Subject: Nurse robot for a day ward

Hello,

We are an integrator fitting out the day ward of a teaching hospital. They want a wheeled humanoid nurse robot with a screen in its chest. It has a face and two arms with hands, talks to patients, shows a menu, fetches small things and mists disinfectant. We would take five a year.

It should be 1.5 to 1.9 m tall, with the middle of the screen 1.2 to 1.5 m up, and weigh no more than 60 kg. With its arms down it must pass an 800 mm doorway. At the floor it may take 700 mm each way. The floors are smooth, with 10 mm sills and ramps of 1 in 12. It should travel at 0.5 m/s and run for four hours on a charge.

Each hand carries 0.5 kg. It must reach things held 0.9 to 1.3 m up and 400 mm ahead of the robot's middle. It works beside patients, so an arm joint may take ten seconds over its full movement. The face should turn 45° to either side.

When it is stopped or loses power it must not roll away or drop an arm, and a nurse must be able to wheel it aside. A stop should leave the screen on. Patients will lean on it, so we want it to stand the IEC 60601-1 push: 15 % of its weight, at 1.5 m. The outside is wiped with alcohol every day.

The ward supplies two things: its 10.1 inch tablet (243 x 162 x 8 mm), and 500 ml disinfectant bottles (74 mm across, 150 mm tall), which staff change without tools.

This is a middle-priced product. We understand you have the usual workshop and suppliers of the trade: machining, moulding, casting, sheet metal, printing, composites, welding, painting and electronics.

Regards

## Design

**What the ward asks of the joints**

I start with the arm, because it sets the drives. I allow 2.7 kg for an arm, with its centre 0.3 m from the shoulder, and 0.5 kg in a palm 0.67 m out. Held straight forward, that asks 2.7 × 9.81 × 0.3 + 0.5 × 9.81 × 0.67 = 11 N m. For the elbow I allow 1.2 kg of forearm and hand at 0.17 m, plus the load at 0.38 m: 3.9 N m. Ten seconds for a full movement is slow, so I can trade speed for torque and holding.

I count 53 kg for the whole robot: 51 for its pieces, and about 2 for leads and disinfectant. On a ramp of 1 in 12 it pulls back with 53 × 9.81 / 12 = 43 N.

**Standing and rolling**

Two driven wheels on the middle line and one castor would be simplest, but a tall body then has no support on the side away from the castor. Four castors, two ahead and two behind, hold the body level. If the drive wheels were fixed to the same plate, they would hang in the air at the foot of a ramp: with the front castors on the slope and the rear ones on the floor, the chassis rises 9 mm over the axle.

So both motors sit in one steel cradle that trails from a pivot 115 mm ahead of the axle. It swings a little over 5° each way, which is 10 mm at the wheels. Two springs of about 140 N, 57 mm behind the pivot, add 2 × 140 × 57/115 = 139 N to the cradle's own weight on the tyres. Because the cradle trails, driving forward presses the tyres down.

Each 24 V gear motor gives 5 N m. The ramp asks 43 × 0.106 / 2 = 2.3 N m of it, and the spring-applied brake holds 6. At 60 rpm the 212 mm loaded tyre runs at 0.67 m/s; I limit it to about 0.6.

The base is 490 mm across. A wider one would resist a push better, but the hand reaches only 452 mm ahead at a height of 0.9 m, and the bumper already takes 264 of that. I kept the reach and paid for it in stability, as the push test below shows; with patients leaning on it, the base has to grow. Even at the allowed 700 mm it ends 350 ahead, short of the 400 the hand must reach.

**Shoulders that stay up without power**

A large hobby servo gives 2.4 to 3 N m at stall, far short of 11. Spur gears could make up the torque, but the arm would fall when the power went, unless each joint had a brake. A single-start worm of 30:1 gives the torque and should hold by friction. From a 2.4 N m servo I count on 10.8 N m continuous at the swing, just short of 11. So the swing has a 3 N m one of the same speed: 10.8 × 3 / 2.4 = 13.5 N m continuous, and 40 at stall.

The lift comes second in the chain. Its worm runs through the hollow swing spindle, so its servo stays in the chest and the shoulder stays small. At 50° it needs about 8 N m and has 10.5 from a 2.4 N m servo. At stall the worms push with 40 / 0.030 = 1.3 kN and 31 / 0.0225 = 1.4 kN. Angular contact bearings rated 1.9 kN take the first, and thrust bearings of 3.4 kN the second.

The upper arm has no room for a third worm. A 3.2 N m servo turns it through 14 and 46 teeth: 3.3 N m continuous against 3.2 in the worst posture. This joint does not hold itself.

At the elbow a 1 N m servo turns a Tr10 x 3 screw, which pulls the forearm at a 24 mm lever. At both ends of the travel the effective lever is 17 mm, and there it still gives 5 N m against 3.9. The wrist has 0.44 N m; a 0.5 kg thing held 50 mm off its axis asks 0.25.

**Hands and head**

Motors in the fingers would make them thick and the arm heavy at its end. I put five servos in each forearm and pull each finger with a closing and an opening line of 0.7 mm braid. One line serves all of a finger's knuckles, so the finger wraps round what it meets. About 0.44 N m at a knuckle gives 0.44 / 0.088 = 5 N at a fingertip. A lasting grip is eased from 0.75 to 0.4 A, which leaves 2.7 N. On smooth nylon, with a friction of 0.2, four fingers and the palm then hold 4 × 2.7 × 2 × 0.2 = 4.3 N, short of the 4.9 N of a 0.5 kg thing, so the fingers need rubber pads.

A geared servo turns the neck through ±60°, another nods the head, and a micro servo moves the jaw. With 0.65 kg of head, nodding by 20° asks about 0.3 N m of the 0.67 there is.

**Frame and skin for five a year**

Shells that carry the load would have to come off for every repair. I use laser-cut plates, 4 mm thick, on 16 mm square aluminium posts, and hang the covers on them. Chassis and cradle are steel, the upper decks aluminium.

Moulds cannot pay at five a year. Laminated shells would still need a pattern, and every screw pillar would be bonded in afterwards. Chest, head, arms and hands are therefore sintered PA12, with pillars, bearing seats and servo seats built in. Printed seats vary, so ball bearings sit on crush ribs. The holes for the main pins of shoulder and elbow are reamed. The skirt and the base are large plain surfaces, so they are 1 mm steel, cut and rolled; steel also lets magnets hold their front edges. Worms are C45 running on bought bronze wheels.

**Power, leads and hose**

A 24 V, 20 Ah battery holds 480 Wh; at 110 W that is 4.4 hours. Two 6 V converters of 40 A feed the 23 servos and the pump, which draw 30 A a side if all stall. The two stop buttons, the bumpers and the brake release open one safety loop that cuts the drives and the brakes' current, while the computer and the tablet have their own branch and stay on. With a stop button on the back alone, a patient in front of the robot would have to reach round it, so the second one sits under the chest camera, 1,186 mm up.

Each arm's leads pass through the hollow shoulder spindle to a 24-pole plug in the upper arm: eight servos of three cores. The 4 mm spray hose goes the same way on the left, then through its own bore in the wrist, apart from the finger lines. The bottle and the pump stand in a closed bay behind a window in the skirt, away from the electronics.

**Building and mending it**

The base comes first, then the decks with the electronics, the torso frame, the shoulders and the neck. The battery slides in from behind, and the panels close over it. The arms are built on the bench and hung last, each on one lift pin locked by two set screws, before the torso covers go on. An arm comes off in reverse, once its plug is parted, the potentiometer's bonded shaft is warmed loose and, on the left, the spray hose is drawn out.

**Against the brief**

- Height 1,725 mm (1,500 to 1,900), screen middle at 1,358 mm (1,200 to 1,500): met.
- Doorway: 616 mm of 800 over straight thumbs with the arms hanging and untwisted. Met.
- Floor space, 700 mm allowed: 581 mm deep with the castors trailing outward, and 544 mm wide over guard and hanging lead. Met.
- Mass: 53 kg estimated against 60; to be weighed.
- Speed: met at 0.6 m/s against 0.5. Four hours: 4.4 by calculation, but at an assumed 110 W and from a new battery. At 80 % of its capacity it lasts 3.5, so it must be larger or the draw lower; to be tested.
- Ramp: met for torque, brakes and wheel travel. Sill: 45 kg would need about 120 N. The other 8 kg put 39 N more on the front castors, which ask 0.93 of that at 10 mm, so I estimate 156 N needed against 180 N of grip. That is 8.3 N m a motor, over its continuous 5 but under its peak of 10; to be tested.
- Reach: up to 452 mm ahead at 0.9 m and 664 at 1.3 m, so far enough. The elbow stops at 90°, though: at 1.3 m a hand straight ahead of its shoulder comes no nearer than 470 mm, and the robot must stand back 70 mm. Met from 0.9 to about 1.13 m, missed above that without a step back.
- Payload: missed on grip until the fingers have rubber pads. Elbow and lift have margin. The swing at full stretch asks 11 N m of its 13.5 continuous, and the controller allows about 12 before it backs off. The twist at worst asks 3.2 of its 3.3. On allowed masses neither margin is enough to call it met: the arm must be weighed, and the twist needs a stronger servo. Both are to be tested warm.
- Ten seconds: the elbow covers 90° at 11°/s in 8.2 s, met on paper. The swing covers 130° at 14°/s in 9.3 s, but only unloaded: carrying 11 of its 40 N m it slows to 14 × (1 − 11/40) = 10°/s. A loaded full swing takes over ten seconds, so it misses and needs a faster servo. Both are to be timed with a load in the hand.
- Face: ±60° against 45°. Met.
- Power off: the brakes hold, and a knob frees them by cable for wheeling away. Swing, lift and elbow should hold by friction, to be tested. A loaded upper-arm twist sinks to its stop, so that joint misses.
- Screen on after a stop: met.
- Push test: missed. The nearest tipping edge lies 150 to 180 mm from the centre of mass, as the castors stand, so at worst 150 / 1,500 = 10 % of the weight tips it, not 15. Nobody may lean on it.
- Wiping: the painted shells suit it. Arms and hands are bare nylon, and elbows and body gaps are open, so a damp cloth only: missed there until the nylon is sealed and the gaps are covered; to be tested. Alcohol would craze acrylic eyes, so these are glass.
- Tablet and bottle: both fit, in a pocket of 243.6 x 162.6 mm and a cup of 75 mm, and the bottle lifts out by hand. Met.
- Misting: a 3 bar pump feeds two 0.3 mm nozzles; to be tested. The ward must confirm that its disinfectant is water-based, as alcohol mist can burn.
- Talk and menu: hardware fitted, software still to be written.
- Cost: not costed; it needs quotes for five a year and the buyer's price limit.

One more weak spot remains. No joint has a slip clutch, so backing off from a person depends on current and angle sensing.

The model that follows has none of these changes yet, and all four points, with what the list leaves open, must be settled before its release:

1. Move castors and bumpers out until every tipping edge lies 0.15 × 1,500 = 225 mm from the centre of mass. That should fit the allowed 700 mm, to be checked with both arms held out and loaded; the cradle then needs more travel for ramps.
2. Fit the upper-arm twist with a spring-applied brake for over 3.2 N m at the joint, and any other arm joint that creeps in its test with its own. Where it fits in the full upper arm has to be worked out.
3. Turn the couplers between servos and worms or screw into slip clutches, which limit the push but keep the arm held; work out their settings.
4. Ask the ward whether the 70 mm step back will do.

design.py (build123d, millimetres) builds the pieces and their assembly, and ends with product, the parts list, where each made piece names the folder of its shop programs. Part 1 of 6:

FILE: design.py
"""Nurse robot: a wheeled humanoid with a chest screen, two five-axis arms and tendon-driven hands.

x is the robot's left, y its back, z up. Arm pieces are drawn for the left side and mirrored for the right.
"""

import math
from collections import defaultdict, namedtuple
from contextlib import contextmanager
from functools import cache

from build123d import *


def sin(degrees):
    return math.sin(math.radians(degrees))


def cos(degrees):
    return math.cos(math.radians(degrees))


def polar(r, degrees):
    return (r * cos(degrees), r * sin(degrees))


def both(half):
    return (-half, half)


def corners(x, y):
    return [(a, b) for a in both(x) for b in both(y)]


# ---------------------------------------------------------------- sizes

# Base and skirt
BASE_R, BASE_BOTTOM, BASE_TOP = 245, 67, 340
PANEL_T, SEAM = 1, 2.5
RIM_D, RIM_WALL = 10, 1
SKIRT_R, SKIRT_Z = (233, 155), (395, 908)  # at the hem and at the top
SKIRT_LEAN = math.degrees(math.atan2(SKIRT_R[0] - SKIRT_R[1], SKIRT_Z[1] - SKIRT_Z[0]))
PORT_D, PORT_X, SKIRT_CORNER = 33, 30, 5
SKIRT_PORTS = [791 - 92 * k for k in range(5)]
BASE_PORTS = [304 - 65 * k for k in range(3)]
DECK_SLOTS, DECK_SLOT_SPAN, DECK_SLOT_W = (204, 224), (56, 79), 6  # vents in the base deck: radii, and degrees round from the front
WHEEL_D, WHEEL_W, WHEEL_X = 216 - 4, 25, 222
# The soft 216 mm tyres are drawn round at their loaded radius
AXLE_Z = WHEEL_D / 2
ARCH_HALF, ARCH_RISE, WHEEL_SLOT, GUARD_LIP = 132, 113, 228, 1.5  # panel, chassis and guard clear the whole tyre from droop to bump
GUARD_R, GUARD_T, GUARD_X, GUARD_SPAN = 123, 8.5, 264, 44
FLOOR_CAMERA, FLOOR_CAMERA_AT = (10, 8), (0, -252, 341)
NETWORK_PLUG_AT = (252, -262, 130)

# Torso. Rows: z, half width, front, back, half width of the flat front
TORSO_WALL, CHEST_FRONT, CHEST_BACK, CHEST_SIDE = 3, 90, 100, 156
WAIST_Z, CHEST_Z = 938, 1212
CHEST_FOOT = (CHEST_Z, 152.5, CHEST_FRONT, CHEST_BACK, 66, 12)
ABDOMEN = [(WAIST_Z, 151, 120, 120, 60, 10), (1078, 127, 84, 88, 55, 10), (1125, 139, 87, 92, 57, 10), (1165, 149, CHEST_FRONT, 96, 60, 10), CHEST_FOOT]
CHEST = [CHEST_FOOT, (1268, 155, CHEST_FRONT, CHEST_BACK, 108, 40), (1307, CHEST_SIDE, CHEST_FRONT, CHEST_BACK, 134, 66), (1450, CHEST_SIDE, CHEST_FRONT, CHEST_BACK, 134, 66)]
ROOF = [(1461, 151, 85, 95, 128, 60), (1480, 132, 64, 72, 108, 40), (1493, 56, 56, 56, 6, 6)]
SCREEN, SCREEN_Z = (220, 136), 1358
SCREEN_NOTCH = (8, 24)
CAMERA_WINDOW, CAMERA_Z = (104, 37), 1250
SIDE_SEAM = (-62, (1312, 1440))  # y and heights of the groove down each side of the chest

# Head, from the nod axis. Rows: z, half width, front, back
NOD_Z, NECK_BALL, HEAD_WALL = 1490, 48, 2.5
HEAD = [(-20, 43.6, 43.6, 43.6, 2), (-10, 46.9, 46.9, 46.9, 2), (0, NECK_BALL, NECK_BALL, NECK_BALL, 2), (9, 47, 47, 47, 2), (19, 44, 45, 44, 2), (30, 44, 54, 43, 2), (44, 49, 71, 45, 2.1),
        (62, 57, 86, 52, 2.2), (85, 65, 89, 68, 2.3), (110, 70, 88, 84, 2.5), (135, 74, 88, 94, 2.5), (155, 76, 89, 97, 2.4), (175, 75, 85, 95, 2.3), (197, 68, 74, 86, 2.2),
        (215, 55, 57, 69, 2.1), (227, 38, 38, 48, 2), (233, 20, 19, 26, 2), (235, 7, 6, 9, 2)]
# Modelling of the face: x, z, spread across, spread below, spread above, height. The first three shape the inside too
FEATURES = [(0, 31, 36, 8, 17, 35),  # chin
            (29, 135, 19, 14, 9, -11),  # eye socket
            (41, 103, 19, 22, 12, 4),  # cheek bone
            (32, 130, 13, 7, 7, 6.5),  # eyelids
            (30, 151, 24, 5, 9, 2),  # brow
            (0, 96, 8.5, 8, 30, 21),  # nose
            (0, 132, 8, 20, 16, 3),  # bridge
            (13, 92, 6, 4.5, 8, 9),  # wing of the nose
            (8, 87, 3.5, 3, 3, -3),  # nostril
            (0, 68, 28, 18, 16, 6),  # muzzle
            (7, 68, 14, 4, 5, 3.2),  # upper lip
            (0, 56, 17, 5.5, 4.5, 6),  # lower lip
            (27, 62, 6, 6, 6, -2)]  # corner of the mouth
EYE_X, EYE_Z, EYE_D, EYE_DEPTH, EYE_TURN, IRIS_D = 32.5, 129, 60, 11, 17, 12
EYE_SLIT = (33, 9, 5)  # width, above and below the corners
BROW_Z, BROW_DROP = 169, 17  # the lower edge of the head band
TEMPLE, TEMPLE_D = (148, 69), 6
HAIRLINE = [(-4, 105), (-18, 150), (-48, 175), (-100, 186)]  # y, z of the seam between face and skull
MOUTH_Z, MOUTH_HALF, CHIN_HALF = 63, 27, 45
JAW_PIVOT, JAW_SWEEP = (10, 56), (76, 48)  # y, z; radius of the throat's edge in the middle and at the sides
EAR_Z, EAR_OUT = (66, 137), 83

# Arm, from the middle of the shoulder ball. Rows: z, outer side, inner side, half depth
SHOULDER_X, SHOULDER_Z, BALL_R, COVER_WALL = 200, 1365, 52, 2
UPPER_ARM = [(0, BALL_R, 35, BALL_R, 2), (-28, 49.5, 35, 51, 2.3), (-72, 43, 35, 47, 2.8), (-120, 38, 35, 45, 3), (-160, 35.5, 35, 44, 3), (-236, 34, 35, 41, 3), (-300, 34, 35, 38, 3)]
BULGE = [(-162, 31, 14), (-173, 51, 21), (-192, 54, 25), (-236, 56, 32), (-275, 57.5, 32), (-300, 55, 32)]  # z, outer side, half depth
CAP = [(-40, 55, 45, 72), (-20, 56, 41, 71), (0, 56.5, 36, 67), (15, 55, 32, 61), (28, 51, 29, 53), (42, 44, 26, 42)]  # x, half depth, crease, top
CAP_EDGE, DOME_EDGE = 38, 33  # degrees from upright
SEAM_SLOT, BULGE_HOLE = (2.5, (-157, -135)), (47, -192)  # the notch for prising the covers apart; the small hole in the bulge
ELBOW_X, ELBOW_Z, WINDOW_Z, WINDOW_X = 13, -258, -236, (-27.5, 49)
# Forearm, from the elbow axis. Rows: z, inner side, outer side, front, back
FOREARM_NECK = [(-33, -35, 33, -20, 30), (-44, -35, 35, -21, 32), (-52, -37, 37, -27, 35)]
FOREARM = [(-63, -55, 39, -35, 38), (-95, -53, 44, -43, 43), (-132, -47, 47, -44, 44), (-176, -37, 44, -42, 42), (-228, -29, 37, -39, 39), (-275, -29, 32, -33, 33), (-302, -29, 29, -30, 30)]
WRIST_Z = FOREARM[-1][0]
FOREARM_SPLIT, TAPE_SEAMS = 4, (-137, -226)
SEAM_SCREW, SEAM_PAD, SEAM_TAB = (0.5, -165), (-40.5, -36), 4.5  # y, z of the screw that closes the inner seam; x of its pad; the cover's tab behind it

# Hand, from the end of the forearm. The palm faces -y
PALM_T, PALM_SKIN = 17, 1.8
PALM = [(-25, -20), (25, -20), (34, -36), (40, -68), (40, -97), (-3, -99), (-3, -87), (-41, -38)]
PALM_ROOM = [(-8, -17), (8, -17), (29, -29), (37, -68), (37, -92), (1, -94), (1, -76), (-30, -36)]
PALM_WINDOW = ((1, 19), (-77, -40))  # in the back, for threading the tendons
FOLD_AT, FOLD_ANGLE, FOLD_TONGUE, FOLD_MOST = (-37, -35), 52, 11, 12  # the slanted hinge of the ring and little fingers
FOLDS = {"ring": (43, [(-20, -60), (-5.5, -72), (-5.5, -91), (-28, -91), (-28, -68)]), "little": (16, [(-42, -36), (-20, -56), (-30.5, -66), (-30.5, -81), (-47, -81), (-47, -44)])}  # tongue along the pin, outline
KNUCKLES = {"index": (31, -108, -2), "middle": (7, -110, -3), "ring": (-17.5, -102, -6), "little": (-39, -91, -9)}  # x, z, splay
DIGITS = {"Finger": (16.6, 16, (38, 23, 27)), "Little finger": (13.8, 12, (27, 20, 23)), "Thumb": (20, 18, (27, 33, 32))}  # diameter, pin length, link lengths
THUMB_AT, THUMB_OUT, THUMB_IN = (31, -14, -46), (0.65, -0.5, -0.55), (-0.6, -0.22, -0.75)
LINKS = ("base", "middle", "tip")
PIN_D, PLAY, CURL, THUMB_CURL = 3, 0.3, 85, 50
PALM_PILOTS = [(20, -87), (30, -62)]
WRIST_PIN, WRIST_FLOOR, WRIST_SEAM_X = (8.3, -11), -17.3, 12
TEE_AT = (48, 8, -124)

POSE = {1: dict(swing=0, lift=1.5, twist=-2, elbow=24, wrist=100, thumb=(2, 4, 4), index=(82, 75, 60), middle=(75, 75, 65), ring=(18, 70, 55), little=(60, 60, 55)),
        -1: dict(swing=0, lift=6.4, twist=-4, elbow=5, wrist=33, thumb=(32, 42, 20), index=(16, 24, 54), middle=(20, 22, 12), ring=(6, 45, 22), little=(5, 35, 40))}
HEAD_TURN = 3


Servo = namedtuple("Servo", "length width ears ear_t holes hole up down nose collar collar_h spline top horn screw")
LARGE = Servo(66, 30, 83, 4, (17.8, 75), 5.5, 15, 41, 16.5, 18, 2, 8, 24, (11, 24, 4), 4)
STANDARD = Servo(40.4, 20, 54.5, 2.5, (10, 49.5), 4.4, 10, 26.7, 10.1, 13, 1.6, 5.9, 16.4, (7, 15, 3), 3)
MICRO = Servo(22.8, 12.2, 32.3, 2.5, (0, 27.8), 2.4, 6.8, 15.9, 6.1, 11.6, 4, 4.8, 14.5, (5.5, 11, 2.5), 2)
BEARINGS = {"688": (8, 16, 5), "608": (8, 22, 7), "6800": (10, 19, 5), "7000": (10, 26, 8), "6803": (17, 26, 5), "6804": (20, 32, 7), "6805": (25, 37, 7), "6808": (40, 52, 7)}
THRUST_BEARINGS, SHIM = {"F6-12M": (6, 12, 4.5), "F10-18M": (10, 18, 5.5)}, (12.5, 10.1, 1)
PILOT = {2.2: 1.7, 2.9: 2.3, 3.5: 2.7, 4.2: 3.3}  # holes for thread-forming screws
GRIP, STEEL_GRIP, FIRM_GRIP, BOND = 0.04, 0.002, 0.01, 0.2  # interference of pins in nylon, and of bearings on steel shafts (j5 and m5); play of bonded seats
RIB_PITCH, RIB_GRIP, RIB_ROOT = 3, 0.3, 0.5  # crush ribs on printed seats and journals: on the diameter, their tips are tight and their roots clear by so much
SPLIT_GRIP = 0.2  # of the ribs in a seat that two halves close on
KNURL = 0.08  # how far a hinge pin's knurl stands proud
POT_D, POT_H, POT_SHAFT = 16, 7, 9
POT_EAR, POT_EAR_W, POT_EAR_Z = 11.5, 6, (-4, -2.5)  # one screw through this ear clocks and holds a potentiometer
OVERRUN = 3  # degrees from the end of a shoulder joint's range to its hard stop
SENSOR_TEETH, SENSOR_MODULE, SENSOR_T = 14, 2, 4

# Shoulder: two single-start worm drives of 30 to 1
Worm = namedtuple("Worm", "module pitch_d half")
SWING_WORM, LIFT_WORM, WORM_TEETH, WORM_FACE = Worm(2, 22, 15), Worm(1.5, 18, 13), 30, 12
SWING_CENTRES, LIFT_CENTRES = [(w.module * WORM_TEETH + w.pitch_d) / 2 for w in (SWING_WORM, LIFT_WORM)]
SWING_Z = SHOULDER_Z + LIFT_CENTRES
SWING_RANGE, LIFT_RANGE, TWIST_RANGE = (-30, 100), (0, 50), (-25, 25)
JOURNAL_D, WORM_NECK, WORM_WAIST = 10, 12, 9.6
Coupling = namedtuple("Coupling", "shaft pin level height")  # a cross pin at that level over the horn drives the coupler: 15 MPa at stall
WORM_COUPLING, SCREW_COUPLING = Coupling(8, (3, 18), 6, 9.3), Coupling(6, (2, 14), 3.9, 5.6)
CROSS_PIN_GRIP = 0.02
WORM_NUT_PITCH, WORM_NUT_THREAD, WORM_NUT_RELIEF = 0.75, (97, 104.5), 8.9  # the nut that sets the lift worm's end play
CASE_X, CASE_HALF, CASE_ROOM, CASE_FOOT, CASE_STEP, CASE_TOP = 128, 18, 14, -66, 31, 38  # the case splits at the middle of the wheel
CASE = [(-40, CASE_FOOT), (80, CASE_FOOT), (80, -50), (68, -22), (68, 25), (62, CASE_STEP), (23, CASE_STEP), (23, CASE_TOP), (-36, CASE_TOP), (-40, 20), (-58, -12), (-58, -32), (-40, -46)]
CASE_SCREWS, CASE_FEET, CASE_HEADS = [(-31, 29), (62, 12), (62, -28), (-24, -46)], [(CASE_X + dx, y) for dx in both(10) for y in (-33, 74)], [(CASE_X - 11, -21), (CASE_X - 11, 18)]
CASE_DOWELS, CASE_DOWEL, DOWEL_SLIP = [(62, 0), (-25, -57)], (4, 24), 0.05
WORM_CAP_T, WORM_CAP_SCREWS = 4, [(CASE_X + x, SWING_CENTRES + y) for x, y in corners(13.5, 12)]
WORM_SHIMS = (25.6, 21.5, 1)  # peeled from 1.5 mm at assembly, until the swing worm runs freely without end play
RELEASE_KEY, RELEASE_DEPTH, RELEASE_DRILL, RELEASE_HOLE = 4, 5, (4.1, 7), 6  # a hexagon key in the free end of each worm winds the joint back without power
RELEASE_SOCKET = [polar(RELEASE_KEY / 2 / cos(30), 60 * k) for k in range(6)]
RELEASE_LIFT, RELEASE_SLOT = 20, 11  # the key reaches the lift worm up to this angle, through a slot too narrow for a finger
SWING_BEARING, SWING_HORN = 18, -37  # inner face of each worm bearing; top of the servo's horn
SENSOR_WHEEL_TEETH, SWING_SENSOR_ANGLE = 28, 210  # from stop to stop the potentiometer turns 272 of its 300 degrees
SENSOR_CENTRES = (SENSOR_WHEEL_TEETH + SENSOR_TEETH) * SENSOR_MODULE / 2
SPINDLE_D, SPINDLE_END, SPINDLE_SHOULDER, SPINDLE_COLLAR = 40, 107, 149, 43.6
KEY, KEY_FLOOR = (12, 8, 25), 15  # DIN 6885 for a 40 mm shaft: 8 MPa on the nylon flank at rated torque, 23 at stall
SWING_BORE, KEYWAY_TOP, LIFT_BORE, GIMBAL_BORE = SPINDLE_D, 23.3, 8.05, 7.97
SPINDLE_SCREWS, LOOM_R = (-20, 200, 45), 14.75  # degrees round from the back
LIFT_HORN, LIFT_NOSE, CARRIER_TILT = 86, 184, 65
CHEEK_Y, LIFT_POT_Y, LIFT_POT_LEAD, CAP_SCREW, CAP_PAD = (16, 27), 31, (165, -24), (-22, 22), 48.5
BRIDGE_Z, LOOM_GUARD, LOOM_GUARD_SPAN = (-13.5, 20), (25.5, 27.3), (130, 208)  # the bridge ties both cheeks to the spindle
LIFT_DOG, LIFT_DOG_HALF, TWIST_DOG, TWIST_DOG_HALF = (20, 30), 14, (23.2, 28), 13  # radii and half angle of the dogs that meet the hard stops
LOCK_ANGLE, LOCK_Y, LOCK_SPOT, LOCK_TIP, LOCK_LENGTH = 45, 10.5, (3.2, 1.6), 3, 16  # a set screw in each ear of the gimbal bears in a drilled spot of the lift pin
INSERT, INSERT_FLOOR = (4, 3, 5.7), 12  # the set screw's brass insert, drawn at its hole's size without the knurl
WHEEL_DOWELS, DOWEL_HOLE, STUB_SCREWS = [(x, 0) for x in both(13)], 3.98, [(x, 0) for x in both(7.5)]

# Upper arm
STUB_Z, TWIST_GEAR_Z, TWIST_SERVO_Z = (-35, -71), -80, -92
TWIST_MODULE, TWIST_TEETH, TWIST_ANGLE = 0.8, (14, 46), 24
TWIST_FACE, TWIST_BACKLASH, TWIST_BORE, TWIST_HUB = 8, 0.1, 8, (28, STUB_Z[1] - TWIST_GEAR_Z)
TWIST_AT = polar(sum(TWIST_TEETH) * TWIST_MODULE / 2, TWIST_ANGLE)
ROCKER_AT, ROCKER_HALF, RAIL_T, ROCKER_HORN = (9, -17, -185), 13, 4.5, 15.5
TRUNNION, TRUNNION_OUT = (8, 20), 27.5  # at stall: 22 MPa at the mouth of the frame's bosses, 10 in the rocker
LEVER_PIN, LEVER_PIN_HEAD, LEVER_CLIP = (6, 69), (9, 1.5), (4, 9, 0.7)  # one pin through both lugs and the piston: 5 and 8 MPa at stall. The clip's groove, outside and thickness
ROCKER_WEB = (-1.5, 2)  # a thrust bearing lies on each side of it
ARM_SOCKET, ARM_SOCKET_AT, ARM_SOCKET_SCREWS, ARM_PLUG_OUT = (11, 37, 17), (9, -152), [(x, 4) for x in both(14)], 10  # under the inner cover
SCREW_D, SCREW_LEAD, SCREW_TIP, NUT, NUT_TOP = 10, 3, 52, (16, 13, 12), 46
LEVER, LEVER_ANGLE, LEVER_SINK, PISTON_HALF, ELBOW_PIN = 24, 45, 2, 14.5, 8  # the pin's head and clip lie sunk in the lugs
LUGS, LUG_TEETH, ELBOW_SENSOR_ANGLE, ELBOW_POT_X = ((-38, -22), (16, 32)), 27, 75, 32
ELBOW_SENSOR_CENTRES = (LUG_TEETH + SENSOR_TEETH) * SENSOR_MODULE / 2
COVER_POSTS, COVER_POST_X = [(-16, -105), (-16, -172)], -29
LAP_X, LAPS = 6, [(-21, 48.2), (-226, 38.2)]  # z, and the face where the outer cover lies on the inner one's tab

# Forearm: the five finger servos (x, level of the ears, z, 1 if the pulley is toward the elbow), and the wrist drive
BED_HIGH, BED_LOW = 4.5, -5
FINGER_SERVOS = {"little": (-27, BED_HIGH, -100, 1), "middle": (-5, BED_HIGH, -100, -1), "thumb": (17, BED_HIGH, -100, 1), "ring": (-8, BED_LOW, -160, 1), "index": (15, BED_LOW, -160, 1)}
BED_T, BED_STEP, GUIDE_Z = 7, -130, -188
BED_SCREWS, COVER_SCREWS = [(-42, BED_HIGH, -112), (33, BED_HIGH, -112), (32, BED_LOW, -172)], [(33, BED_HIGH, -80), (-25, BED_LOW, -160)]
PULLEY_D, PULLEY_CORES, PULLEY_GROOVES, TENDON_D = 21, (15, 13), (1.2, 4.4), 0.7  # the closing line first, then the opening line
PULLEY_TOP, PULLEY_SEAT, PULLEY_HOLES = 6.5, 3, (180, 90)  # degrees round, where each line leaves its groove
# The opening line runs through a compression spring to a knot behind an eyelet. After 4.8 mm the coils close, at 6.6 N and 840 MPa, and the line pulls on the pulley itself
TENDON_SPRING, TENDON_EYELET = (3, 0.4, 12), (3.2, 1, 0.8)  # diameter, wire and fitted length; the flange's diameter, bore and thickness
SPRING_WALL, SPRING_END, SPRING_LEVEL = (4.6, 7.4), 0.8, PULLEY_TOP + 1.7  # y of the wall that it bears on; its closed end coils grip in that wall and on the eyelet
BOLLARD_AT, BOLLARD_D = (-6.8, -4), 3.8
CLOSING_ARMS = {"Finger": 7.7, "Little finger": 6, "Thumb": 9.2}  # the closing line cuts across each knuckle: its mean distance from the pin
WRIST_MODULE, WRIST_TEETH, WRIST_ANGLE, WRIST_SERVO_Z = 1.25, (13, 19), 30, -222
WRIST_AT = polar(sum(WRIST_TEETH) * WRIST_MODULE / 2, WRIST_ANGLE)
WRIST_BEARINGS, WRIST_SCREW_Z, WRIST_EARS, WRIST_BOSS_Y = (-251, -300), -277, 21, 24
# Two bores run through the wrist shaft with a wall between them. Over the wrist's whole range the hose's bore stays away from the side that the tendons come from
TENDON_BORE, TENDON_WAY, HOSE_BORE, HOSE_WAY = 7.4, polar(3, 200), 4.6, polar(4.5, 20)
HOSE_BEND, HOSE_SLOPE = (*HOSE_WAY, -20), (0, 12, -15)  # in the palm

# Neck and head
NECK_MODULE, NECK_TEETH, NECK_GEAR_Z, NECK_BEARINGS = 2, (16, 24), (1440, 1448), (1438.5, 1408)
NECK_CENTRES, NECK_HORN = sum(NECK_TEETH) * NECK_MODULE / 2, 1442.5
NECK_SCREWS = [(x, y) for x in both(20) for y in (-26, 58)]
NOD_EARS, IDLER_POST, IDLER_ARM = 9, (-25, -19.5), (-36, -29.5)
MAST_X, CROSS_Y, CROSS_Z, FACE_SCREW_X, SKULL_SCREW_X = -14, (20, 26), 104, 42, 26
JAW_TAB_Y, JAW_SCREWS = -40, [(x, 55) for x in (9.5, 19)]  # both beside the servo, where a straight driver reaches them

# Frame
DECK_T, DECK_BEND, STEEL_T, POST = 4, 5, 4, 16
CHASSIS_Z, BASE_DECK_Z, SKIRT_DECK_Z, HIP_PLATE_Z = 62, 326, 400, 880  # undersides
WAIST_PLATE_Z, CHEST_PLATE_Z, NECK_PLATE_Z = WAIST_Z - DECK_T, SWING_Z + CASE_FOOT - DECK_T, SWING_Z + CASE_TOP
BASE_POSTS, SKIRT_POSTS = corners(135, 115), corners(68, 68)
FRONT_POSTS, REAR_POSTS = [(x, -48) for x in both(72)], [(x, 55) for x in both(48)]
FRONT_FIXINGS, TRAY_FIXINGS, REAR_FIXINGS = (975, 1010, 1240), (1045, 1215), (985, 1170, 1250)
TAB_W, TAB_L, MAGNET_SEAT = 20, 14, 8.1
DECK_TABS, CHASSIS_TABS = (20, 122, 160), (40, 124, 140)  # degrees round from the front: one for a magnet, two for screws
BRACKET_W, BRACKET_FOOT, BRACKET_HOLES = 48, 20, 14
LOWER_BRACKETS = [(226, a) for a in range(0, 360, 45)]  # radius, degrees round from the front
UPPER_BRACKETS = [(119, 0), (147, 90), (119, 180), (147, 270)]
TIE_BOLTS = [(x, -74) for x in both(90)] + [(x, 40) for x in both(122)]
MOTOR_X, MOTOR_PCD, MOTOR_LENGTH, MOTOR_SLOT = 198, 44, 194, 13

# Undercarriage. Four unsprung castors keep the body level. Both drive wheels hang in one sprung cradle, which follows sills of 10 mm and the foot of a ramp of 1 in 12.
# It trails from a pivot ahead of the axle, so that driving presses the tyres down, and braking hands their load to the castors
CASTOR_D, CASTOR_W, CASTOR_H, CASTOR_TRAIL, CASTOR_HEAD, CASTOR_STEM = 75, 25, 100, 30, 44, (10, 25)
CASTOR_X, CASTOR_Y, CASTOR_ROOM = 70, 223, 126
SHELF_Y, SHELF_EDGE = 158, 15  # where the chassis is cranked up over the castors; the metal round their stems
CRADLE_Z, CRADLE_HALF, CRADLE_RANGE = 26, 40, (-5.3, 5.2)
PILLOW, PILLOW_RISE, PILLOW_FOOT, PILLOW_HOLES, PILLOW_RING = (55, 13, 28), 15, 5, 42, (12, 8, 15)  # KP08
PIVOT_X, PIVOT_Y, PIVOT_Z, PIVOT_LUG = 164, -115, CHASSIS_Z - PILLOW_RISE, 36  # x: the inner face of the cradle's lug
CRADLE_SPRING = dict(wire=3, outer=28, active_coils=3, free_length=40, fitted_length=CHASSIS_Z - CRADLE_Z - STEEL_T)  # each 141 N as drawn, 47 and 232 N at the stops
SPRING_SEATS, SPRING_SEAT_H, SPRING_SEAT_WEB = [(x, -58) for x in both(176)], 13, 6.5
DROOP_PADS, DROOP_PAD = [(x, 5) for x in both(122)], (20, 3)
BUMPER, BUMPER_Z, BUMPER_ARC, BUMPER_LEADS = (19, 25), 108, (1, 55), (50, 130)  # depth and height; degrees from the seam

# Supply and electronics
SERVICE_ANGLE, SERVICE_R, SERVICE_Z, SERVICE_W = 141, 233, 297, 76  # a flange of the base deck on each side, behind holes in the base panel
SERVICE = {"isolator": (1, 18, 22.3, 36), "socket": (1, -18, 16.2, 26), "release": (-1, -12, 16.2, 40)}  # side, place along the flange, hole in the flange and in the panel
BRAKE_LEVER, BRAKE_ANCHOR, BRAKE_RISE = 164, 138, 44  # behind the motor's face, and over its axis
BATTERY, BATTERY_Y, TRAY_T, TRAY_H, STRAP_T, PAD = (166, 125, 175), 95, 3, 14, 2, (20, 60, 5)
BATTERY_STUDS = [(x, -40) for x in both(60)]
LOWER_DUCT, DATA_DUCT, BATTERY_DUCT, UPPER_DUCT, DUCT_D = (48, -150), (-4, -132), (-60, 100), (0, 10), 36
DUCTS = {"Base deck": [LOWER_DUCT, BATTERY_DUCT], "Skirt deck": [LOWER_DUCT, DATA_DUCT], "Hip plate": [UPPER_DUCT], "Waist plate": [UPPER_DUCT]}
CHEST_DUCT, CHEST_DUCT_D = (96, -49), 25
CLIPS = {"Base deck": [(14, -182, 45), (-172, 108, 80)]}  # x, y and turn of each P-clip
CLIP_CABLE, CLIP_WALL, CLIP_SCREW, UNIT_FOOT = 5, 1.2, 9, 4
# Bought units on the decks: length, width, height, place
UNITS = {"Wheel driver": ((84, 62, 24), (0, -62)), "Contactor": ((46, 44, 58), (96, -64)), "Main fuse": ((50, 24, 22), (-115, -70)), "Fuse block": ((85, 63, 36), (62, -126)),
         "Stop relay": ((22.5, 75, 100), (165, -76)), "Charge relay": ((34, 30, 40), (-160, 62)),
         "Lidar": ((70, 70, 41), (-70, -172)),  # close behind the opening beside the front bracket: it sees from 40 degrees left to 85 right without a break
         "Computer": ((117, 112, 40), (0, 0)), "Computer converter": ((64, 56, 22), (30, 150)), "USB hub": ((70, 45, 25), (140, 70)), "Servo converter": ((100, 80, 39), (140, -45))}
# The bottle and the pump stand in a closed bay behind a window in the back of the right skirt panel, with all the hose's joints
BOTTLE, BOTTLE_R, BOTTLE_CUP, PUMP, PUMP_Z = (74, 150), 158, 36, (76, 38, 36), 636
BAY_ANGLE, BAY_BACK, BAY_HALF, BAY_WALL, BAY_TOP = 139.5, 117, 55, 2, 662  # degrees round from the front
BAY_WINDOW, BAY_WINDOW_Z = [BAY_ANGLE + a for a in both(13.5)], (432, 612)  # its sides lie between two of the steps in which the panel is rolled
BAY_OUTLETS = [(-PUMP[0] / 4, -178), (PUMP[0] / 4, -138)]  # in its roof, for the hose and the pump's lead
TABLET, TABLET_Y, CLAMP_X, CLAMP_Z = (243, 162, 8), -84, 70, 88
CAMERA, CAMERA_SCREW_X, CAMERA_SOCKET_X = (90, 25, 25), 58, 35
USB_SHELL, USB_GRIP, USB_ROOM, USB_ELBOW = (8.25, 2.4, 6.65), (12, 6.4), (14, 8.4), (10, 22)  # USB-C plugs; the angled one's reach and drop
TABLET_BUTTON_X = -85
BOARD, BOARD_T, BOARD_HOLES, BOARD_X, BOARD_Z, CONTROLLER_Z = (60, 84), 1.6, corners(26, 38), 33, 1184, 1085
HEADERS, HEADER_ROWS, TERMINAL_AT, SIGNAL_AT = [7.62 * k - 19.05 for k in range(6)], (15.5, 31.5), (-13, -33), (0, -9)  # on the servo board
# The board's twelve headers, column by column: amperes at stall, and what the header's resettable fuse holds. It trips at twice that
FINGER_AMPS = (2.3, 0.75)
CHANNELS = {"thumb": FINGER_AMPS, "wrist": (1.5, 0.5), **dict.fromkeys(("middle", "index", "little", "ring"), FINGER_AMPS), "twist": (3.2, 1.1), "elbow": (2.6, 1.1),
            "lift": (3.5, 1.5), "swing": (4.4, 1.6), "pump": (0.7, 0.75), "neck": FINGER_AMPS}
RIGHT_CHANNELS = {"jaw": "pump", "nod": "neck"}  # whose header each takes on the right board
CONTROLLER, CONTROLLER_HOLES, BOARD_LIFT = (53.3, 101.6), [(24.1, -36.8), (-24.1, -35.6), (24.1, 45.7), (-24.1, 39.4)], 9
CHEST_SCREWS, STOP_Z, SPEAKER_AT, MICROPHONE_AT = [(x, 1458) for x in both(95)], 1362, (-90, 1375), (-10, 987)
MICROPHONE, MICROPHONE_X, RESET_X = (9.7, 6.7), -143, 45
FRONT_STOP_Z = 1186  # the second stop button, under the camera, where the front is flat

# ---------------------------------------------------------------- features, used inside BuildPart

CUT, KEEP = Mode.SUBTRACT, Mode.INTERSECT
X, Y, Z, ORIGIN = Vector(1, 0, 0), Vector(0, 1, 0), Vector(0, 0, 1), Vector(0, 0, 0)
WAYS = {"x": X, "y": Y, "z": Z}
FAR = 1000


def spot(axis, level, centre):
    """The point at that level along the axis; centre gives the two other coordinates in the order x, y, z."""
    values = list(centre)
    values.insert("xyz".index(axis), level)
    return Vector(*values)


def slab(x, y, z, r=0, along="z"):
    """A box between three pairs of coordinates, with its edges along one axis rounded."""
    (x0, x1), (y0, y1), (z0, z1) = sorted(x), sorted(y), sorted(z)
    box = Solid.make_box(x1 - x0, y1 - y0, z1 - z0, Plane((x0, y0, z0)))
    return box.fillet(r, box.edges().filter_by(Axis(ORIGIN, WAYS[along]))) if r else box


def rod(d, start, end):
    start, end = Vector(start), Vector(end)
    return Solid.make_cylinder(d / 2, (end - start).length, Plane(start, z_dir=end - start))


def wedge(axis, corners, span):
    """An outline drawn across the axis, and extruded over span."""
    face = Face(Wire.make_polygon([spot(axis, span[0], c) for c in corners]))
    return Solid.extrude(face, WAYS[axis] * (span[1] - span[0]))


def sector(axis, radii, angles, span, centre=(0, 0)):
    """Part of a ring that is drawn across the axis, and extruded over span."""
    at = lambda r, a: spot(axis, span[0], (centre[0] + r * cos(a), centre[1] + r * sin(a)))
    arcs = [Edge.make_three_point_arc(at(r, angles[0]), at(r, sum(angles) / 2), at(r, angles[1])) for r in radii]
    ends = [Edge.make_line(at(radii[0], a), at(radii[1], a)) for a in angles]
    return Solid.extrude(Face(Wire(arcs + ends)), WAYS[axis] * (span[1] - span[0]))


def block(x, y, z, r=0, along="z", mode=Mode.ADD):
    add(slab(x, y, z, r, along), mode=mode)


def pocket(x, y, z, r=0, along="z"):
    block(x, y, z, r, along, CUT)


def prism(axis, corners, span, mode=Mode.ADD):
    add(wedge(axis, corners, span), mode=mode)


def rods(axis, d, span, *centres):
    return [rod(d, spot(axis, span[0], c), spot(axis, span[1], c)) for c in centres or [(0, 0)]]


def boss(axis, d, span, *centres):
    add(rods(axis, d, span, *centres))


def bore(axis, d, span, *centres):
    add(rods(axis, d, span, *centres), mode=CUT)


def seat(axis, d, span, *centres, lead=0.5):
    """A bore that is entered at span[0], with a lead-in chamfer there."""
    bore(axis, d, span, *centres)
    add([Solid.make_cone(d / 2 + lead, d / 2, lead, mouth(axis, span, c)) for c in centres or [(0, 0)]], mode=CUT)


def tight(axis, d, span, *centres):
    """The hole for a pin of that size that is pressed in."""
    seat(axis, d - GRIP, span, *centres, lead=0.3)


def ribbed(axis, d, way, span, centre=(0, 0), grip=RIB_GRIP):
    """A round with crush ribs that stand out of it (way 1) or into it (-1)."""
    count = 4 * round(math.pi * d / RIB_PITCH / 4)
    star = [polar((d + way * (grip if k % 2 else -RIB_ROOT)) / 2, 180 * k / count) for k in range(2 * count)]
    return wedge(axis, [(centre[0] + u, centre[1] + v) for u, v in star], span)


def mouth(axis, span, centre=(0, 0)):
    """The plane at span[0] that looks toward span[1]."""
    return Plane(spot(axis, span[0], centre), z_dir=WAYS[axis] * (span[1] - span[0]))


def bearing_seat(axis, size, span, centre=(0, 0)):
    """For an outer ring that enters at span[0]."""
    d = BEARINGS[size][1]
    add([ribbed(axis, d, -1, span, centre), Solid.make_cone(d / 2 + 0.5, d / 2 - 0.3, 0.8, mouth(axis, span, centre))], mode=CUT)


def journal(axis, size, span):
    """For inner rings that go on at span[0]."""
    d, length = BEARINGS[size][0], abs(span[1] - span[0])
    add(ribbed(axis, d, 1, span) & Solid.make_cone(d / 2 - 0.5, d / 2 - 0.5 + length, length, mouth(axis, span)))


def turned(profile, mode=Mode.ADD):
    """Revolves (radius, z) corners about z."""
    revolve(Face(Wire.make_polygon([(r, 0, z) for r, z in profile])), Axis.Z, mode=mode)


def other_hand(part):
    with BuildPart() as other:
        add(part)
        mirror(about=Plane.YZ, mode=Mode.REPLACE)
    return other.part


def pilots(axis, d, span, *centres):
    """Holes for thread-forming screws of that size."""
    bore(axis, PILOT[d], span, *centres)


def sunk(axis, d, level, face, out, *centres):
    """Clearance holes for screws whose heads seat at level: through to face, and counterbored up to out."""
    bore(axis, d + 0.4, (level, face), *centres)
    bore(axis, 2 * d + 0.8, (level, out), *centres)


def pillars(body, axis, d, span, *centres):
    """Round pillars that grow from the inside of a shell, trimmed to its body."""
    add([solid for pillar in rods(axis, d, span, *centres) for solid in (pillar & body).solids()])


def stand(origin, z_dir=Z, y_dir=None):
    """A place whose z and y axes point those ways."""
    z_dir = Vector(z_dir).normalized()
    y_dir = Vector(y_dir) if y_dir is not None else Y if abs(z_dir.Y) < 0.9 else Z
    return Plane(Vector(origin), x_dir=y_dir.cross(z_dir), z_dir=z_dir).location


def teeth(module, count, backlash, shown=None, shift=0):
    """The outline of an involute gear of 20 degrees with a tooth on +y. shown: the teeth that a sector keeps. shift: how far the cutter stood back."""
    pitch = module * count / 2
    base, root, tip = pitch * cos(20), pitch - 1.25 * module + shift, pitch + module + min(shift, module / 2)
    involute = lambda r: math.degrees(math.sqrt((r / base) ** 2 - 1) - math.acos(base / r))
    half = lambda r: 90 / count - math.degrees((backlash / 2 - shift * sin(20) / cos(20)) / pitch) + involute(pitch) - involute(max(r, base))
    start, edges = max(base, root + shift / 10), []
    middles = [90 + 360 * k / count for k in shown or range(count)]
    for middle, following in zip(middles, middles[1:] + [middles[0] + 360]):
        at = lambda r, side: polar(r, middle + side * half(r))
        for side in (-1, 1):
            edges.append(Edge.make_three_point_arc(at(start, side), at((start + tip) / 2, side), at(tip, side)))
            if start > root:
                edges.append(Edge.make_line(at(root, side), at(start, side)))
        edges.append(Edge.make_three_point_arc(at(tip, -1), polar(tip, middle), at(tip, 1)))
        edges.append(Edge.make_three_point_arc(at(root, 1), polar(root, (middle + following) / 2), polar(root, following - half(root))))
    return Face(Wire(edges))


def gear(module, count, backlash, span):
    extrude(Pos(0, 0, span[0]) * teeth(module, count, backlash), amount=span[1] - span[0], dir=Z)


def servo_middle(servo):
    return servo.nose - servo.length / 2


def ear_holes(servo):
    across, along = servo.holes
    return [(x, servo_middle(servo) + y) for y in both(along / 2) for x in sorted({-across / 2, across / 2})]


def servo_seat(servo, at, screw, depth):
    """The window and the pilot holes for a servo at that place. A negative depth lies under its ears, a positive one over them."""
    face = servo.ear_t * (depth > 0)
    window = slab(both(servo.width / 2 + 0.3), (servo.nose - servo.length - 0.3, servo.nose + 0.3), (-servo.down - 0.5, servo.up + servo.collar_h + 0.5))
    add(at * window, mode=CUT)
    add([at * hole for hole in rods("z", PILOT[screw], (face, face + depth), *ear_holes(servo))], mode=CUT)


def lead_notch(servo, at):
    """Lets the fixed lead and its sleeve pass, where a servo goes bottom first through its window."""
    ways = [((2.6, servo.width / 2 + 0.3), 3.3)] if servo is MICRO else [(both(3.2), 2.3), (both(2), 5)]
    for across, reach in ways:
        add(at * slab(across, (servo.nose, servo.nose + reach), (-servo.down, 0.5)), mode=CUT)


def potentiometer_seat(at, way):
    """The pocket for a potentiometer at that place, with the slot and pilot for its ear. It opens toward the shaft (way 1) or the back (-1)."""
    depth, ear = ((-POT_H, 1), POT_EAR_Z[0]) if way > 0 else ((0, -POT_H - 1), POT_EAR_Z[1])
    add(at * rod(POT_D + PLAY, Z * depth[0], Z * depth[1]), mode=CUT)
    add(at * slab(both((POT_EAR_W + PLAY) / 2), (0, POT_EAR + POT_EAR_W / 2 + PLAY), (ear, depth[1])), mode=CUT)
    add(at * rods("z", PILOT[2.2], (ear, ear - 6 * way), (0, POT_EAR))[0], mode=CUT)


def horn_socket(servo, at=Location(), screw_seat=None):
    """The pocket that a servo's horn drives; the horn's top lies at z = 0."""
    width, length, thick = servo.horn
    add(at * slab(both(width / 2 + 0.125), both(length / 2 + 0.125), (-thick, 0), width / 2 - 0.5), mode=CUT)
    if screw_seat:
        add(at * rod(servo.screw + 0.4, ORIGIN, Z * screw_seat), mode=CUT)
        add(at * rod(2 * servo.screw + 0.4, Z * screw_seat, Z * 14), mode=CUT)


# The bend starts at `at`; legs: (angle, flat length); holes in the last leg: (along, across, d); a slot that wide opens the first hole to the leg's end; corner: the radius at that end
Flange = namedtuple("Flange", "at heading width legs holes slot corner", defaults=[0, 0])


def flange_places(flange, thick, radius):
    """Where each bend and each flat leg of a flange starts, on the sheet's underside."""
    at, out = Pos(*flange.at) * Rot(0, 0, flange.heading), []
    for angle, length in flange.legs:
        centre = thick + radius if angle > 0 else -radius
        leg = at * Pos(0, 0, centre) * Rot(0, -angle, 0) * Pos(0, 0, -centre)
        out.append((at, centre, leg))
        at = leg * Pos(length, 0, 0)
    return out


def corner_scraps(flange, end, thick):
    """What is cut off to round the two corners at a flange's end."""
    r, half = flange.corner, flange.width / 2
    return [slab((end - r, end + 1), (s * (half - r), s * (half + 1)), (-1, thick + 1)) - rods("z", 2 * r, (-1, thick + 1), (end - r, s * (half - r)))[0] for s in (-1, 1) if r]


def bent(flanges, thick, radius):
    for flange in flanges:
        half = flange.width / 2
        section = Face(Wire.make_polygon([(0, -half, 0), (0, half, 0), (0, half, thick), (0, -half, thick)]))
        for (start, centre, leg), (angle, length) in zip(flange_places(flange, thick, radius), flange.legs):
            add(start * Solid.revolve(section, abs(angle), Axis((0, 0, centre), (0, -angle, 0))))
            add(leg * slab((0, length), both(half), (0, thick)))
        for along, across, d in flange.holes:
            add(leg * rod(d, (along, across, -1), (along, across, thick + 1)), mode=CUT)
        if flange.slot:
            add(leg * slab((flange.holes[0][0], length + 1), both(flange.slot / 2), (-1, thick + 1)), mode=CUT)
        for scrap in corner_scraps(flange, length, thick):
            add(leg * scrap, mode=CUT)


def notches(flanges, thick):
    """In a sketch: the room for flanges inside a plate's rim, with round-ended reliefs."""
    for flange in flanges:
        with Locations(Pos(*flange.at) * Rot(0, 0, flange.heading)):
            Rectangle(90, flange.width + 2 * thick, align=(Align.MIN, Align.CENTER), mode=CUT)
            with Locations(*[(0, y) for y in both((flange.width + thick) / 2)]):
                SlotCenterToCenter(thick, thick, mode=CUT)


# ---------------------------------------------------------------- sculpted bodies

def between(rows, at):
    """The row at that first value, on curves through the given rows that never overshoot them."""
    rows = sorted(rows)
    k = max(0, min(sum(r[0] <= at for r in rows) - 1, len(rows) - 2))
    rate = lambda i, j: (rows[i + 1][j] - rows[i][j]) / (rows[i + 1][0] - rows[i][0])

    def slope(i, j):
        p, q = rate(max(i - 1, 0), j), rate(min(i, len(rows) - 2), j)
        return 2 * p * q / (p + q) if p * q > 0 else 0

    h = rows[k + 1][0] - rows[k][0]
    t = (at - rows[k][0]) / h
    return (at, *((1 + 2 * t) * (1 - t) ** 2 * rows[k][j] + t * (1 - t) ** 2 * h * slope(k, j) + t * t * (3 - 2 * t) * rows[k + 1][j] + t * t * (t - 1) * h * slope(k + 1, j) for j in range(1, len(rows[0]))))


def steps(a, b, count):
    return [a + (b - a) * k / count for k in range(count + 1)]


def oval(a, b, n, degrees):
    """A point of an oval with half axes a and b. n: 2 is an ellipse, 3 is full."""
    r = (abs(cos(degrees)) ** n + abs(sin(degrees)) ** n) ** (-1 / n)
    return a * r * cos(degrees), b * r * sin(degrees)


def curve(points, closed=False):
    return Edge.make_spline([Vector(p) for p in points], periodic=closed, parameters=[float(k) for k in range(len(points) + closed)])


def torso_outline(row, wall=0):
    z, side, front, back, flat, start = row
    side, edges = side - wall, []
    for depth, sy in ((front - wall, -1), (back - wall, 1)):
        begin = start + (back - front) * (sy > 0)
        corner = [(flat, depth), (flat + 0.55 * (side - flat), depth - 0.1 * (depth - begin)), (side, (depth + begin) / 2), (side, begin)]
        edges += [Edge.make_bezier(*[(sx * x, sy * y, z) for x, y in corner]) for sx in (-1, 1)]
        edges.append(Edge.make_line((-flat, sy * depth, z), (flat, sy * depth, z)))
    edges += [Edge.make_line((sx * side, -start, z), (sx * side, start + back - front, z)) for sx in (-1, 1)]
    return Wire(edges)


@cache
def abdomen_body(wall=0):
    return Solid.make_loft([torso_outline(row, wall) for row in ABDOMEN], ruled=True)


@cache
def chest_body(wall=0):
    roof = [(z - wall * share, *rest) for (z, *rest), share in zip(ROOF, (0.3, 0.9, 1))]
    return Solid.make_loft([torso_outline(row, wall) for row in CHEST + roof], ruled=True)


def head_point(z, degrees, wall=0):
    """A point of the head's skin at that height, so many degrees round from the nose. With wall: of the room inside."""
    rows = [between(HEAD, min(max(z + dz, HEAD[0][0]), HEAD[-1][0])) for dz in (0, -wall, wall)]
    half, front, back = (min(r[j] for r in rows) - wall for j in (1, 2, 3))
    ahead = cos(degrees) > 0
    y, x = oval(front if ahead else back, half, rows[0][4] if ahead else 2.2 if z > 60 else 2, degrees)
    rise = 0
    for fx, fz, across, below, above, height in FEATURES[:3 if wall else None] if ahead else []:
        dz = z - fz - wall * (height > 0)
        rise += height * math.exp(-(dz / (above if dz > 0 else below)) ** 2) * sum(math.exp(-((x - c) / (across - wall * (height > 0))) ** 2) for c in {fx, -fx})
    return Vector(x, -y - rise * min(1, 3 * cos(degrees)), z)


@cache
def head_body(wall=0):
    count = 24 if wall else 36
    turns = [180 * (0.36 * u + 0.64 * u ** 3) for u in steps(-1, 1, 2 * count)[:-1]]  # closest on the face
    if wall:
        levels = [*steps(-21, 15, 6), *steps(19, 43, 6), *steps(48, 204, 26), 209, 214, 218, 221.5, 224.5, 227, 228.5]
    else:
        levels = [*steps(-20, 10, 5), *steps(14, 34, 8), *steps(37, 154, 39), *steps(159, 214, 11), 219, 223, 227, 230, 232.5, 234, 235]
    return Solid.make_loft([Wire([curve([head_point(z, a, wall) for a in turns], closed=True)]) for z in levels])


def half_oval(z, reach, depth, n, past):
    """Half a section of the upper arm, on the side of reach, closed past the seam."""
    points = [(x * math.copysign(1, reach), y, z) for x, y in (oval(abs(reach), depth, n, a) for a in steps(-90 - past, 90 + past, 14))]
    return Wire([curve(points), Edge.make_line(points[-1], points[0])])


@cache
def upper_arm_body(outer, wall=0):
    """The outer half runs up into the shoulder ball."""
    past = 12 if wall else 8
    rows = [between(UPPER_ARM, z) for z in steps(UPPER_ARM[-1][0], 0, 20)]
    if not outer:
        return Solid.make_loft([half_oval(z, wall - inside, depth - wall, 3, past) for z, _, inside, depth, _ in rows])
    dome = [(r * sin(a), r * cos(a), r * cos(a), 2) for r in [BALL_R - wall] for a in (15, 30, 45, 60, 72)]
    return Solid.make_loft([half_oval(*row, past) for row in [(z, out - wall, depth - wall, n) for z, out, _, depth, n in rows] + dome])


@cache
def bulge_body(wall=0):
    wires = []
    for z, out, depth in BULGE:
        z, out, depth = z - wall * (z > -180), out - wall, depth - wall
        corners = [(20 - wall, -depth - 3), (out - 6, -depth), (out, 5 - depth), (out, depth - 5), (out - 6, depth), (20 - wall, depth + 3)]
        wires.append(Wire.make_polygon([(x, y, z) for x, y in corners]))
    return Solid.make_loft(wires, ruled=True)


@cache
def cap_body(wall=0):
    wires = []
    for x, depth, crease, top in CAP:
        x, depth, top, low = x - wall * (x == CAP[0][0]), depth - wall, top - wall, -1 - wall
        edge = 0.86 * depth
        side = lambda s: Edge.make_three_point_arc((x, s * depth, low), (x, s * 0.965 * depth, crease / 2), (x, s * edge, crease))
        roof = Edge.make_bezier((x, -edge, crease), (x, -0.55 * edge, top + (top - crease) / 3), (x, 0.55 * edge, top + (top - crease) / 3), (x, edge, crease))
        wires.append(Wire([side(-1), roof, side(1), Edge.make_line((x, depth, low), (x, -depth, low))]))
    return Solid.make_loft(wires)


def forearm_outline(row, wall):
    z, x0, x1, y0, y1 = row
    ring = [oval((x1 - x0) / 2 - wall, (y1 - y0) / 2 - wall, 2.4, a) for a in steps(90, 450, 20)[:-1]]
    return Wire([curve([((x0 + x1) / 2 + x, (y0 + y1) / 2 + y, z) for x, y in ring], closed=True)])


@cache
def forearm_body(wall=0):
    limb = Solid.make_loft([forearm_outline(between(FOREARM, z), wall) for z in steps(FOREARM[0][0], WRIST_Z, 14)])
    neck = [(z - 2 * wall * (k != 1), *rest) for k, (z, *rest) in enumerate(FOREARM_NECK)]
    return limb.fuse(Solid.make_loft([forearm_outline(row, wall) for row in [*neck, FOREARM[0]]], ruled=True))


# ---------------------------------------------------------------- shoulder

SWING_SERVO = Pos(CASE_X, SWING_CENTRES, SWING_HORN - LARGE.top)
SWING_SENSOR = polar(SENSOR_CENTRES, SWING_SENSOR_ANGLE)
SWING_POT, LIFT_POT = stand((CASE_X + CASE_ROOM, *SWING_SENSOR), -X, Z), stand((SHOULDER_X, LIFT_POT_Y, -LIFT_CENTRES), -Y, Z)
LIFT_SERVO = stand((LIFT_HORN - LARGE.top, 0, 0), X, (0, -sin(CARRIER_TILT), cos(CARRIER_TILT)))
CARRIER_PLATE = [SPINDLE_END - x - (LIFT_HORN - LARGE.top) for x in (8.5, 2.6)]  # from the lift servo's ears
LOOM_WAY = Plane.YZ * SlotArc(CenterArc((0, 0), LOOM_R, 246, 48), 7).face()

def case_half(way):
    """Half of the swing drive's case, on that side of the wheel."""
    at = lambda dx: CASE_X + way * dx
    _, outer, width = BEARINGS["6808"]
    worm, seats = (CASE_X, SWING_CENTRES), SWING_BEARING + BEARINGS["7000"][2]
    with BuildPart() as half:
        prism("x", CASE, (at(0), at(CASE_HALF)))
        boss("x", outer + 9, (at(0), at(CASE_ROOM + width + 2)))
        bore("x", SWING_WORM.module * (WORM_TEETH + 3) + 2, (at(0), at(CASE_ROOM)))
        bearing_seat("x", "6808", (at(CASE_ROOM), at(CASE_ROOM + width)))
        bore("x", outer - 4, (at(0), at(30)))
        bore("z", 2 * CASE_ROOM - 0.4, both(SWING_WORM.half + 1), worm)
        for s in (-1, 1):
            add(ribbed("z", BEARINGS["7000"][1], -1, (s * (SWING_BEARING - 0.6), s * seats), worm, SPLIT_GRIP), mode=CUT)
        seat("z", BEARINGS["7000"][1] + 2 * PLAY, (CASE_STEP, seats), worm)
        pilots("z", 3.5, (CASE_STEP, CASE_STEP - 10), *WORM_CAP_SCREWS)
        bore("z", WORM_SHIMS[1], (SWING_HORN, seats), worm)
        bore("z", 30, (SWING_HORN - 10, SWING_HORN + 3), worm)  # room for the coupler
        servo_seat(LARGE, SWING_SERVO, 4.2, 11)
        pocket((CASE_X - 20, CASE_X + 20), [SWING_CENTRES + servo_middle(LARGE) + y for y in both(LARGE.ears / 2 + 1)], (CASE_FOOT, SWING_HORN - LARGE.top + LARGE.ear_t))
        pilots("z", 3.5, (CASE_FOOT, CASE_FOOT + 14), *CASE_FEET)
    return half.part


@cache
def make_shoulder_case_left():
    with BuildPart() as case:
        add(case_half(1))
        add(SWING_POT * slab(both(POT_D / 2 + 2.5), (-POT_D / 2 - 2.5, POT_EAR + 5.5), (-POT_H - 2.5, -3), 6))
        bore("x", SENSOR_MODULE * (SENSOR_TEETH + 3), (CASE_X, CASE_X + CASE_ROOM), SWING_SENSOR)
        potentiometer_seat(SWING_POT, 1)
        pocket((CASE_X + CASE_HALF - 1, CASE_X + CASE_ROOM + POT_H), (-60, SWING_SENSOR[0]), [SWING_SENSOR[1] + z for z in both(2.5)])  # the potentiometer's lead
        pilots("x", 3.5, (CASE_X, CASE_X + 13), *CASE_SCREWS)
        tight("x", CASE_DOWEL[0], (CASE_X, CASE_X + CASE_HALF), *CASE_DOWELS)
    return case.part


def make_shoulder_case_right():
    return other_hand(make_shoulder_case_left())


@cache
def make_shoulder_lid_left():
    with BuildPart() as lid:
        add(case_half(-1))
        for s, limit in zip((1, -1), SWING_RANGE):  # the swing's hard stops, which the servo carrier meets
            post = LIFT_SERVO * slab((s * LARGE.width / 2, s * (LARGE.width / 2 + 13)), (-55, -41), (CARRIER_PLATE[0], CARRIER_PLATE[1] + 7))
            add(Rot(s * OVERRUN - limit, 0, 0) * post & wedge("x", CASE, (0, CASE_X)))
        sunk("x", 3.5, CASE_X - 5, CASE_X, CASE_X - 30, *CASE_SCREWS)
        seat("x", CASE_DOWEL[0] + DOWEL_SLIP, (CASE_X, CASE_X - 40), *CASE_DOWELS)
        pilots("z", 3.5, (CASE_TOP, CASE_TOP - 10.5), *CASE_HEADS)
    return lid.part


def make_shoulder_lid_right():
    return other_hand(make_shoulder_lid_left())


def make_worm_cap():
    """Lies across both halves of the case. Its spigot bears through the shims on the outer ring of the swing worm's upper bearing."""
    outer, inner, thick = WORM_SHIMS
    end = SWING_BEARING + BEARINGS["7000"][2] + thick - CASE_STEP
    with BuildPart() as cap:
        block(both(CASE_HALF), both(CASE_HALF - 1), (0, WORM_CAP_T), 4)
        turned([(inner / 2 - 1, 0), (outer / 2, 0), (outer / 2, end + 0.3), (outer / 2 - 0.3, end), (inner / 2 - 1, end)])
        seat("z", RELEASE_HOLE, (WORM_CAP_T, 0), lead=1)
        bore("z", 4.2, (0, WORM_CAP_T), *[(x - CASE_X, y - SWING_CENTRES) for x, y in WORM_CAP_SCREWS])
    return cap.part


def worm_groove(worm):
    """Half widths of the groove at the root and at the tip."""
    half = math.pi * worm.module / 4
    return half - 1.25 * worm.module * math.tan(math.radians(20)), half + worm.module * math.tan(math.radians(20))


def worm_thread(worm):
    """Cuts a right-hand thread with a groove on +y at z = 0."""
    lead, root, tip = math.pi * worm.module, worm.pitch_d / 2 - 1.25 * worm.module, worm.pitch_d / 2 + worm.module
    low, high = worm_groove(worm)
    high += 0.3 * math.tan(math.radians(20))
    section = Face(Wire.make_polygon([(root, 0, -low), (tip + 0.3, 0, -high), (tip + 0.3, 0, high), (root, 0, low)]))
    turn = Solid.sweep(section, Edge.make_helix(lead, lead, root), is_frenet=True)
    for k in range(-3, 4):
        add(Pos(0, 0, (k - 0.25) * lead) * turn, mode=CUT)


def worm_profile(worm, free, driven, horn):
    """Radius and z of a worm shaft, from its free end to the driven one."""
    tip, neck, end = worm.pitch_d / 2 + worm.module, WORM_NECK / 2, WORM_COUPLING.shaft / 2
    body = [(tip - 1, worm.half), (tip, worm.half - 1), (tip, 1 - worm.half), (tip - 1, -worm.half), (neck, -worm.half), (neck, driven[0][1])]
    return [*free, *body, *driven, (end, driven[-1][1]), (end, horn + 1.5), (end - 0.5, horn + 1)]


SEAT_R, FIRM_R, SWING_SEAT = (JOURNAL_D + STEEL_GRIP) / 2, (JOURNAL_D + FIRM_GRIP) / 2, SWING_BEARING + BEARINGS["7000"][2]
LIFT_STACK = BEARINGS["6800"][2] + SHIM[2] + THRUST_BEARINGS["F10-18M"][2]  # at each end of the spindle: radial bearing, shim, thrust bearing
LIFT_WAIST = (LIFT_NOSE - LIFT_STACK - 1, SPINDLE_END + LIFT_STACK + 1)
LIFT_SHANK = [(SEAT_R, LIFT_NOSE), (SEAT_R, LIFT_WAIST[0]), (WORM_WAIST / 2, LIFT_WAIST[0] - 1), (WORM_WAIST / 2, LIFT_WAIST[1] + 1), (SEAT_R, LIFT_WAIST[1]), (SEAT_R, SPINDLE_END - SHIM[2]),
              (WORM_NUT_RELIEF / 2, SPINDLE_END - SHIM[2]), (WORM_NUT_RELIEF / 2, WORM_NUT_THREAD[1]), (JOURNAL_D / 2, WORM_NUT_THREAD[1]), (JOURNAL_D / 2, WORM_NUT_THREAD[0] + 0.5), (JOURNAL_D / 2 - 0.5, WORM_NUT_THREAD[0])]
LIFT_PROFILE = worm_profile(LIFT_WORM, [], [(r, x - SHOULDER_X) for r, x in LIFT_SHANK], LIFT_HORN - SHOULDER_X)
SWING_PROFILE = worm_profile(SWING_WORM, [(FIRM_R - 0.5, SWING_SEAT + 0.5), (FIRM_R, SWING_SEAT), (FIRM_R, SWING_BEARING), (WORM_NECK / 2, SWING_BEARING), (WORM_NECK / 2, SWING_WORM.half)],
                             [(FIRM_R, -SWING_BEARING), (FIRM_R, -SWING_SEAT), (FIRM_R - 0.5, -SWING_SEAT - 0.5)], SWING_HORN)


def worm_shaft(worm, profile):
    top, end, (drill, depth) = profile[0][1], profile[-1][1], RELEASE_DRILL
    with BuildPart() as shaft:
        turned([(0, top - depth - 0.3 * drill), (drill / 2, top - depth), (drill / 2, top), *profile, (0, end)])
        worm_thread(worm)
        prism("z", RELEASE_SOCKET, (top - RELEASE_DEPTH, top), CUT)  # for an ISO 2936 key
        bore("x", WORM_COUPLING.pin[0] - CROSS_PIN_GRIP, both(JOURNAL_D), (0, end - 1 + WORM_COUPLING.level))
    return shaft.part


def make_swing_worm():
    return worm_shaft(SWING_WORM, SWING_PROFILE)


def make_lift_worm():
    return worm_shaft(LIFT_WORM, LIFT_PROFILE)


WORM_BACKLASH = 0.2


def wheel_lead(worm):
    """The lead of the wheel's right-hand helical teeth."""
    return math.pi * WORM_TEETH * worm.pitch_d


def wheel_rim(worm):
    """Throated: toward both faces the teeth rise round the worm, and so touch it along a line."""
    tip = worm.pitch_d / 2 + worm.module
    outline = lambda z: teeth(worm.module, WORM_TEETH, WORM_BACKLASH, shift=tip - math.sqrt(tip ** 2 - z ** 2)).outer_wire()
    add(Solid.make_loft([Pos(0, 0, z) * Rot(0, 0, 360 * z / wheel_lead(worm)) * outline(z) for z in steps(*both(WORM_FACE / 2), 2)]))


def make_swing_wheel():
    with BuildPart() as wheel:
        wheel_rim(SWING_WORM)
        seat("z", SWING_BORE, both(WORM_FACE / 2)[::-1])
        pocket(both(KEY[0] / 2), (0, KEYWAY_TOP), both(WORM_FACE))  # DIN 6885 keyway
    return wheel.part


def make_lift_wheel():
    with BuildPart() as wheel:
        wheel_rim(LIFT_WORM)
        seat("z", LIFT_BORE, both(WORM_FACE / 2)[::-1])
        bore("z", DOWEL_HOLE, both(WORM_FACE), *WHEEL_DOWELS)
    return wheel.part
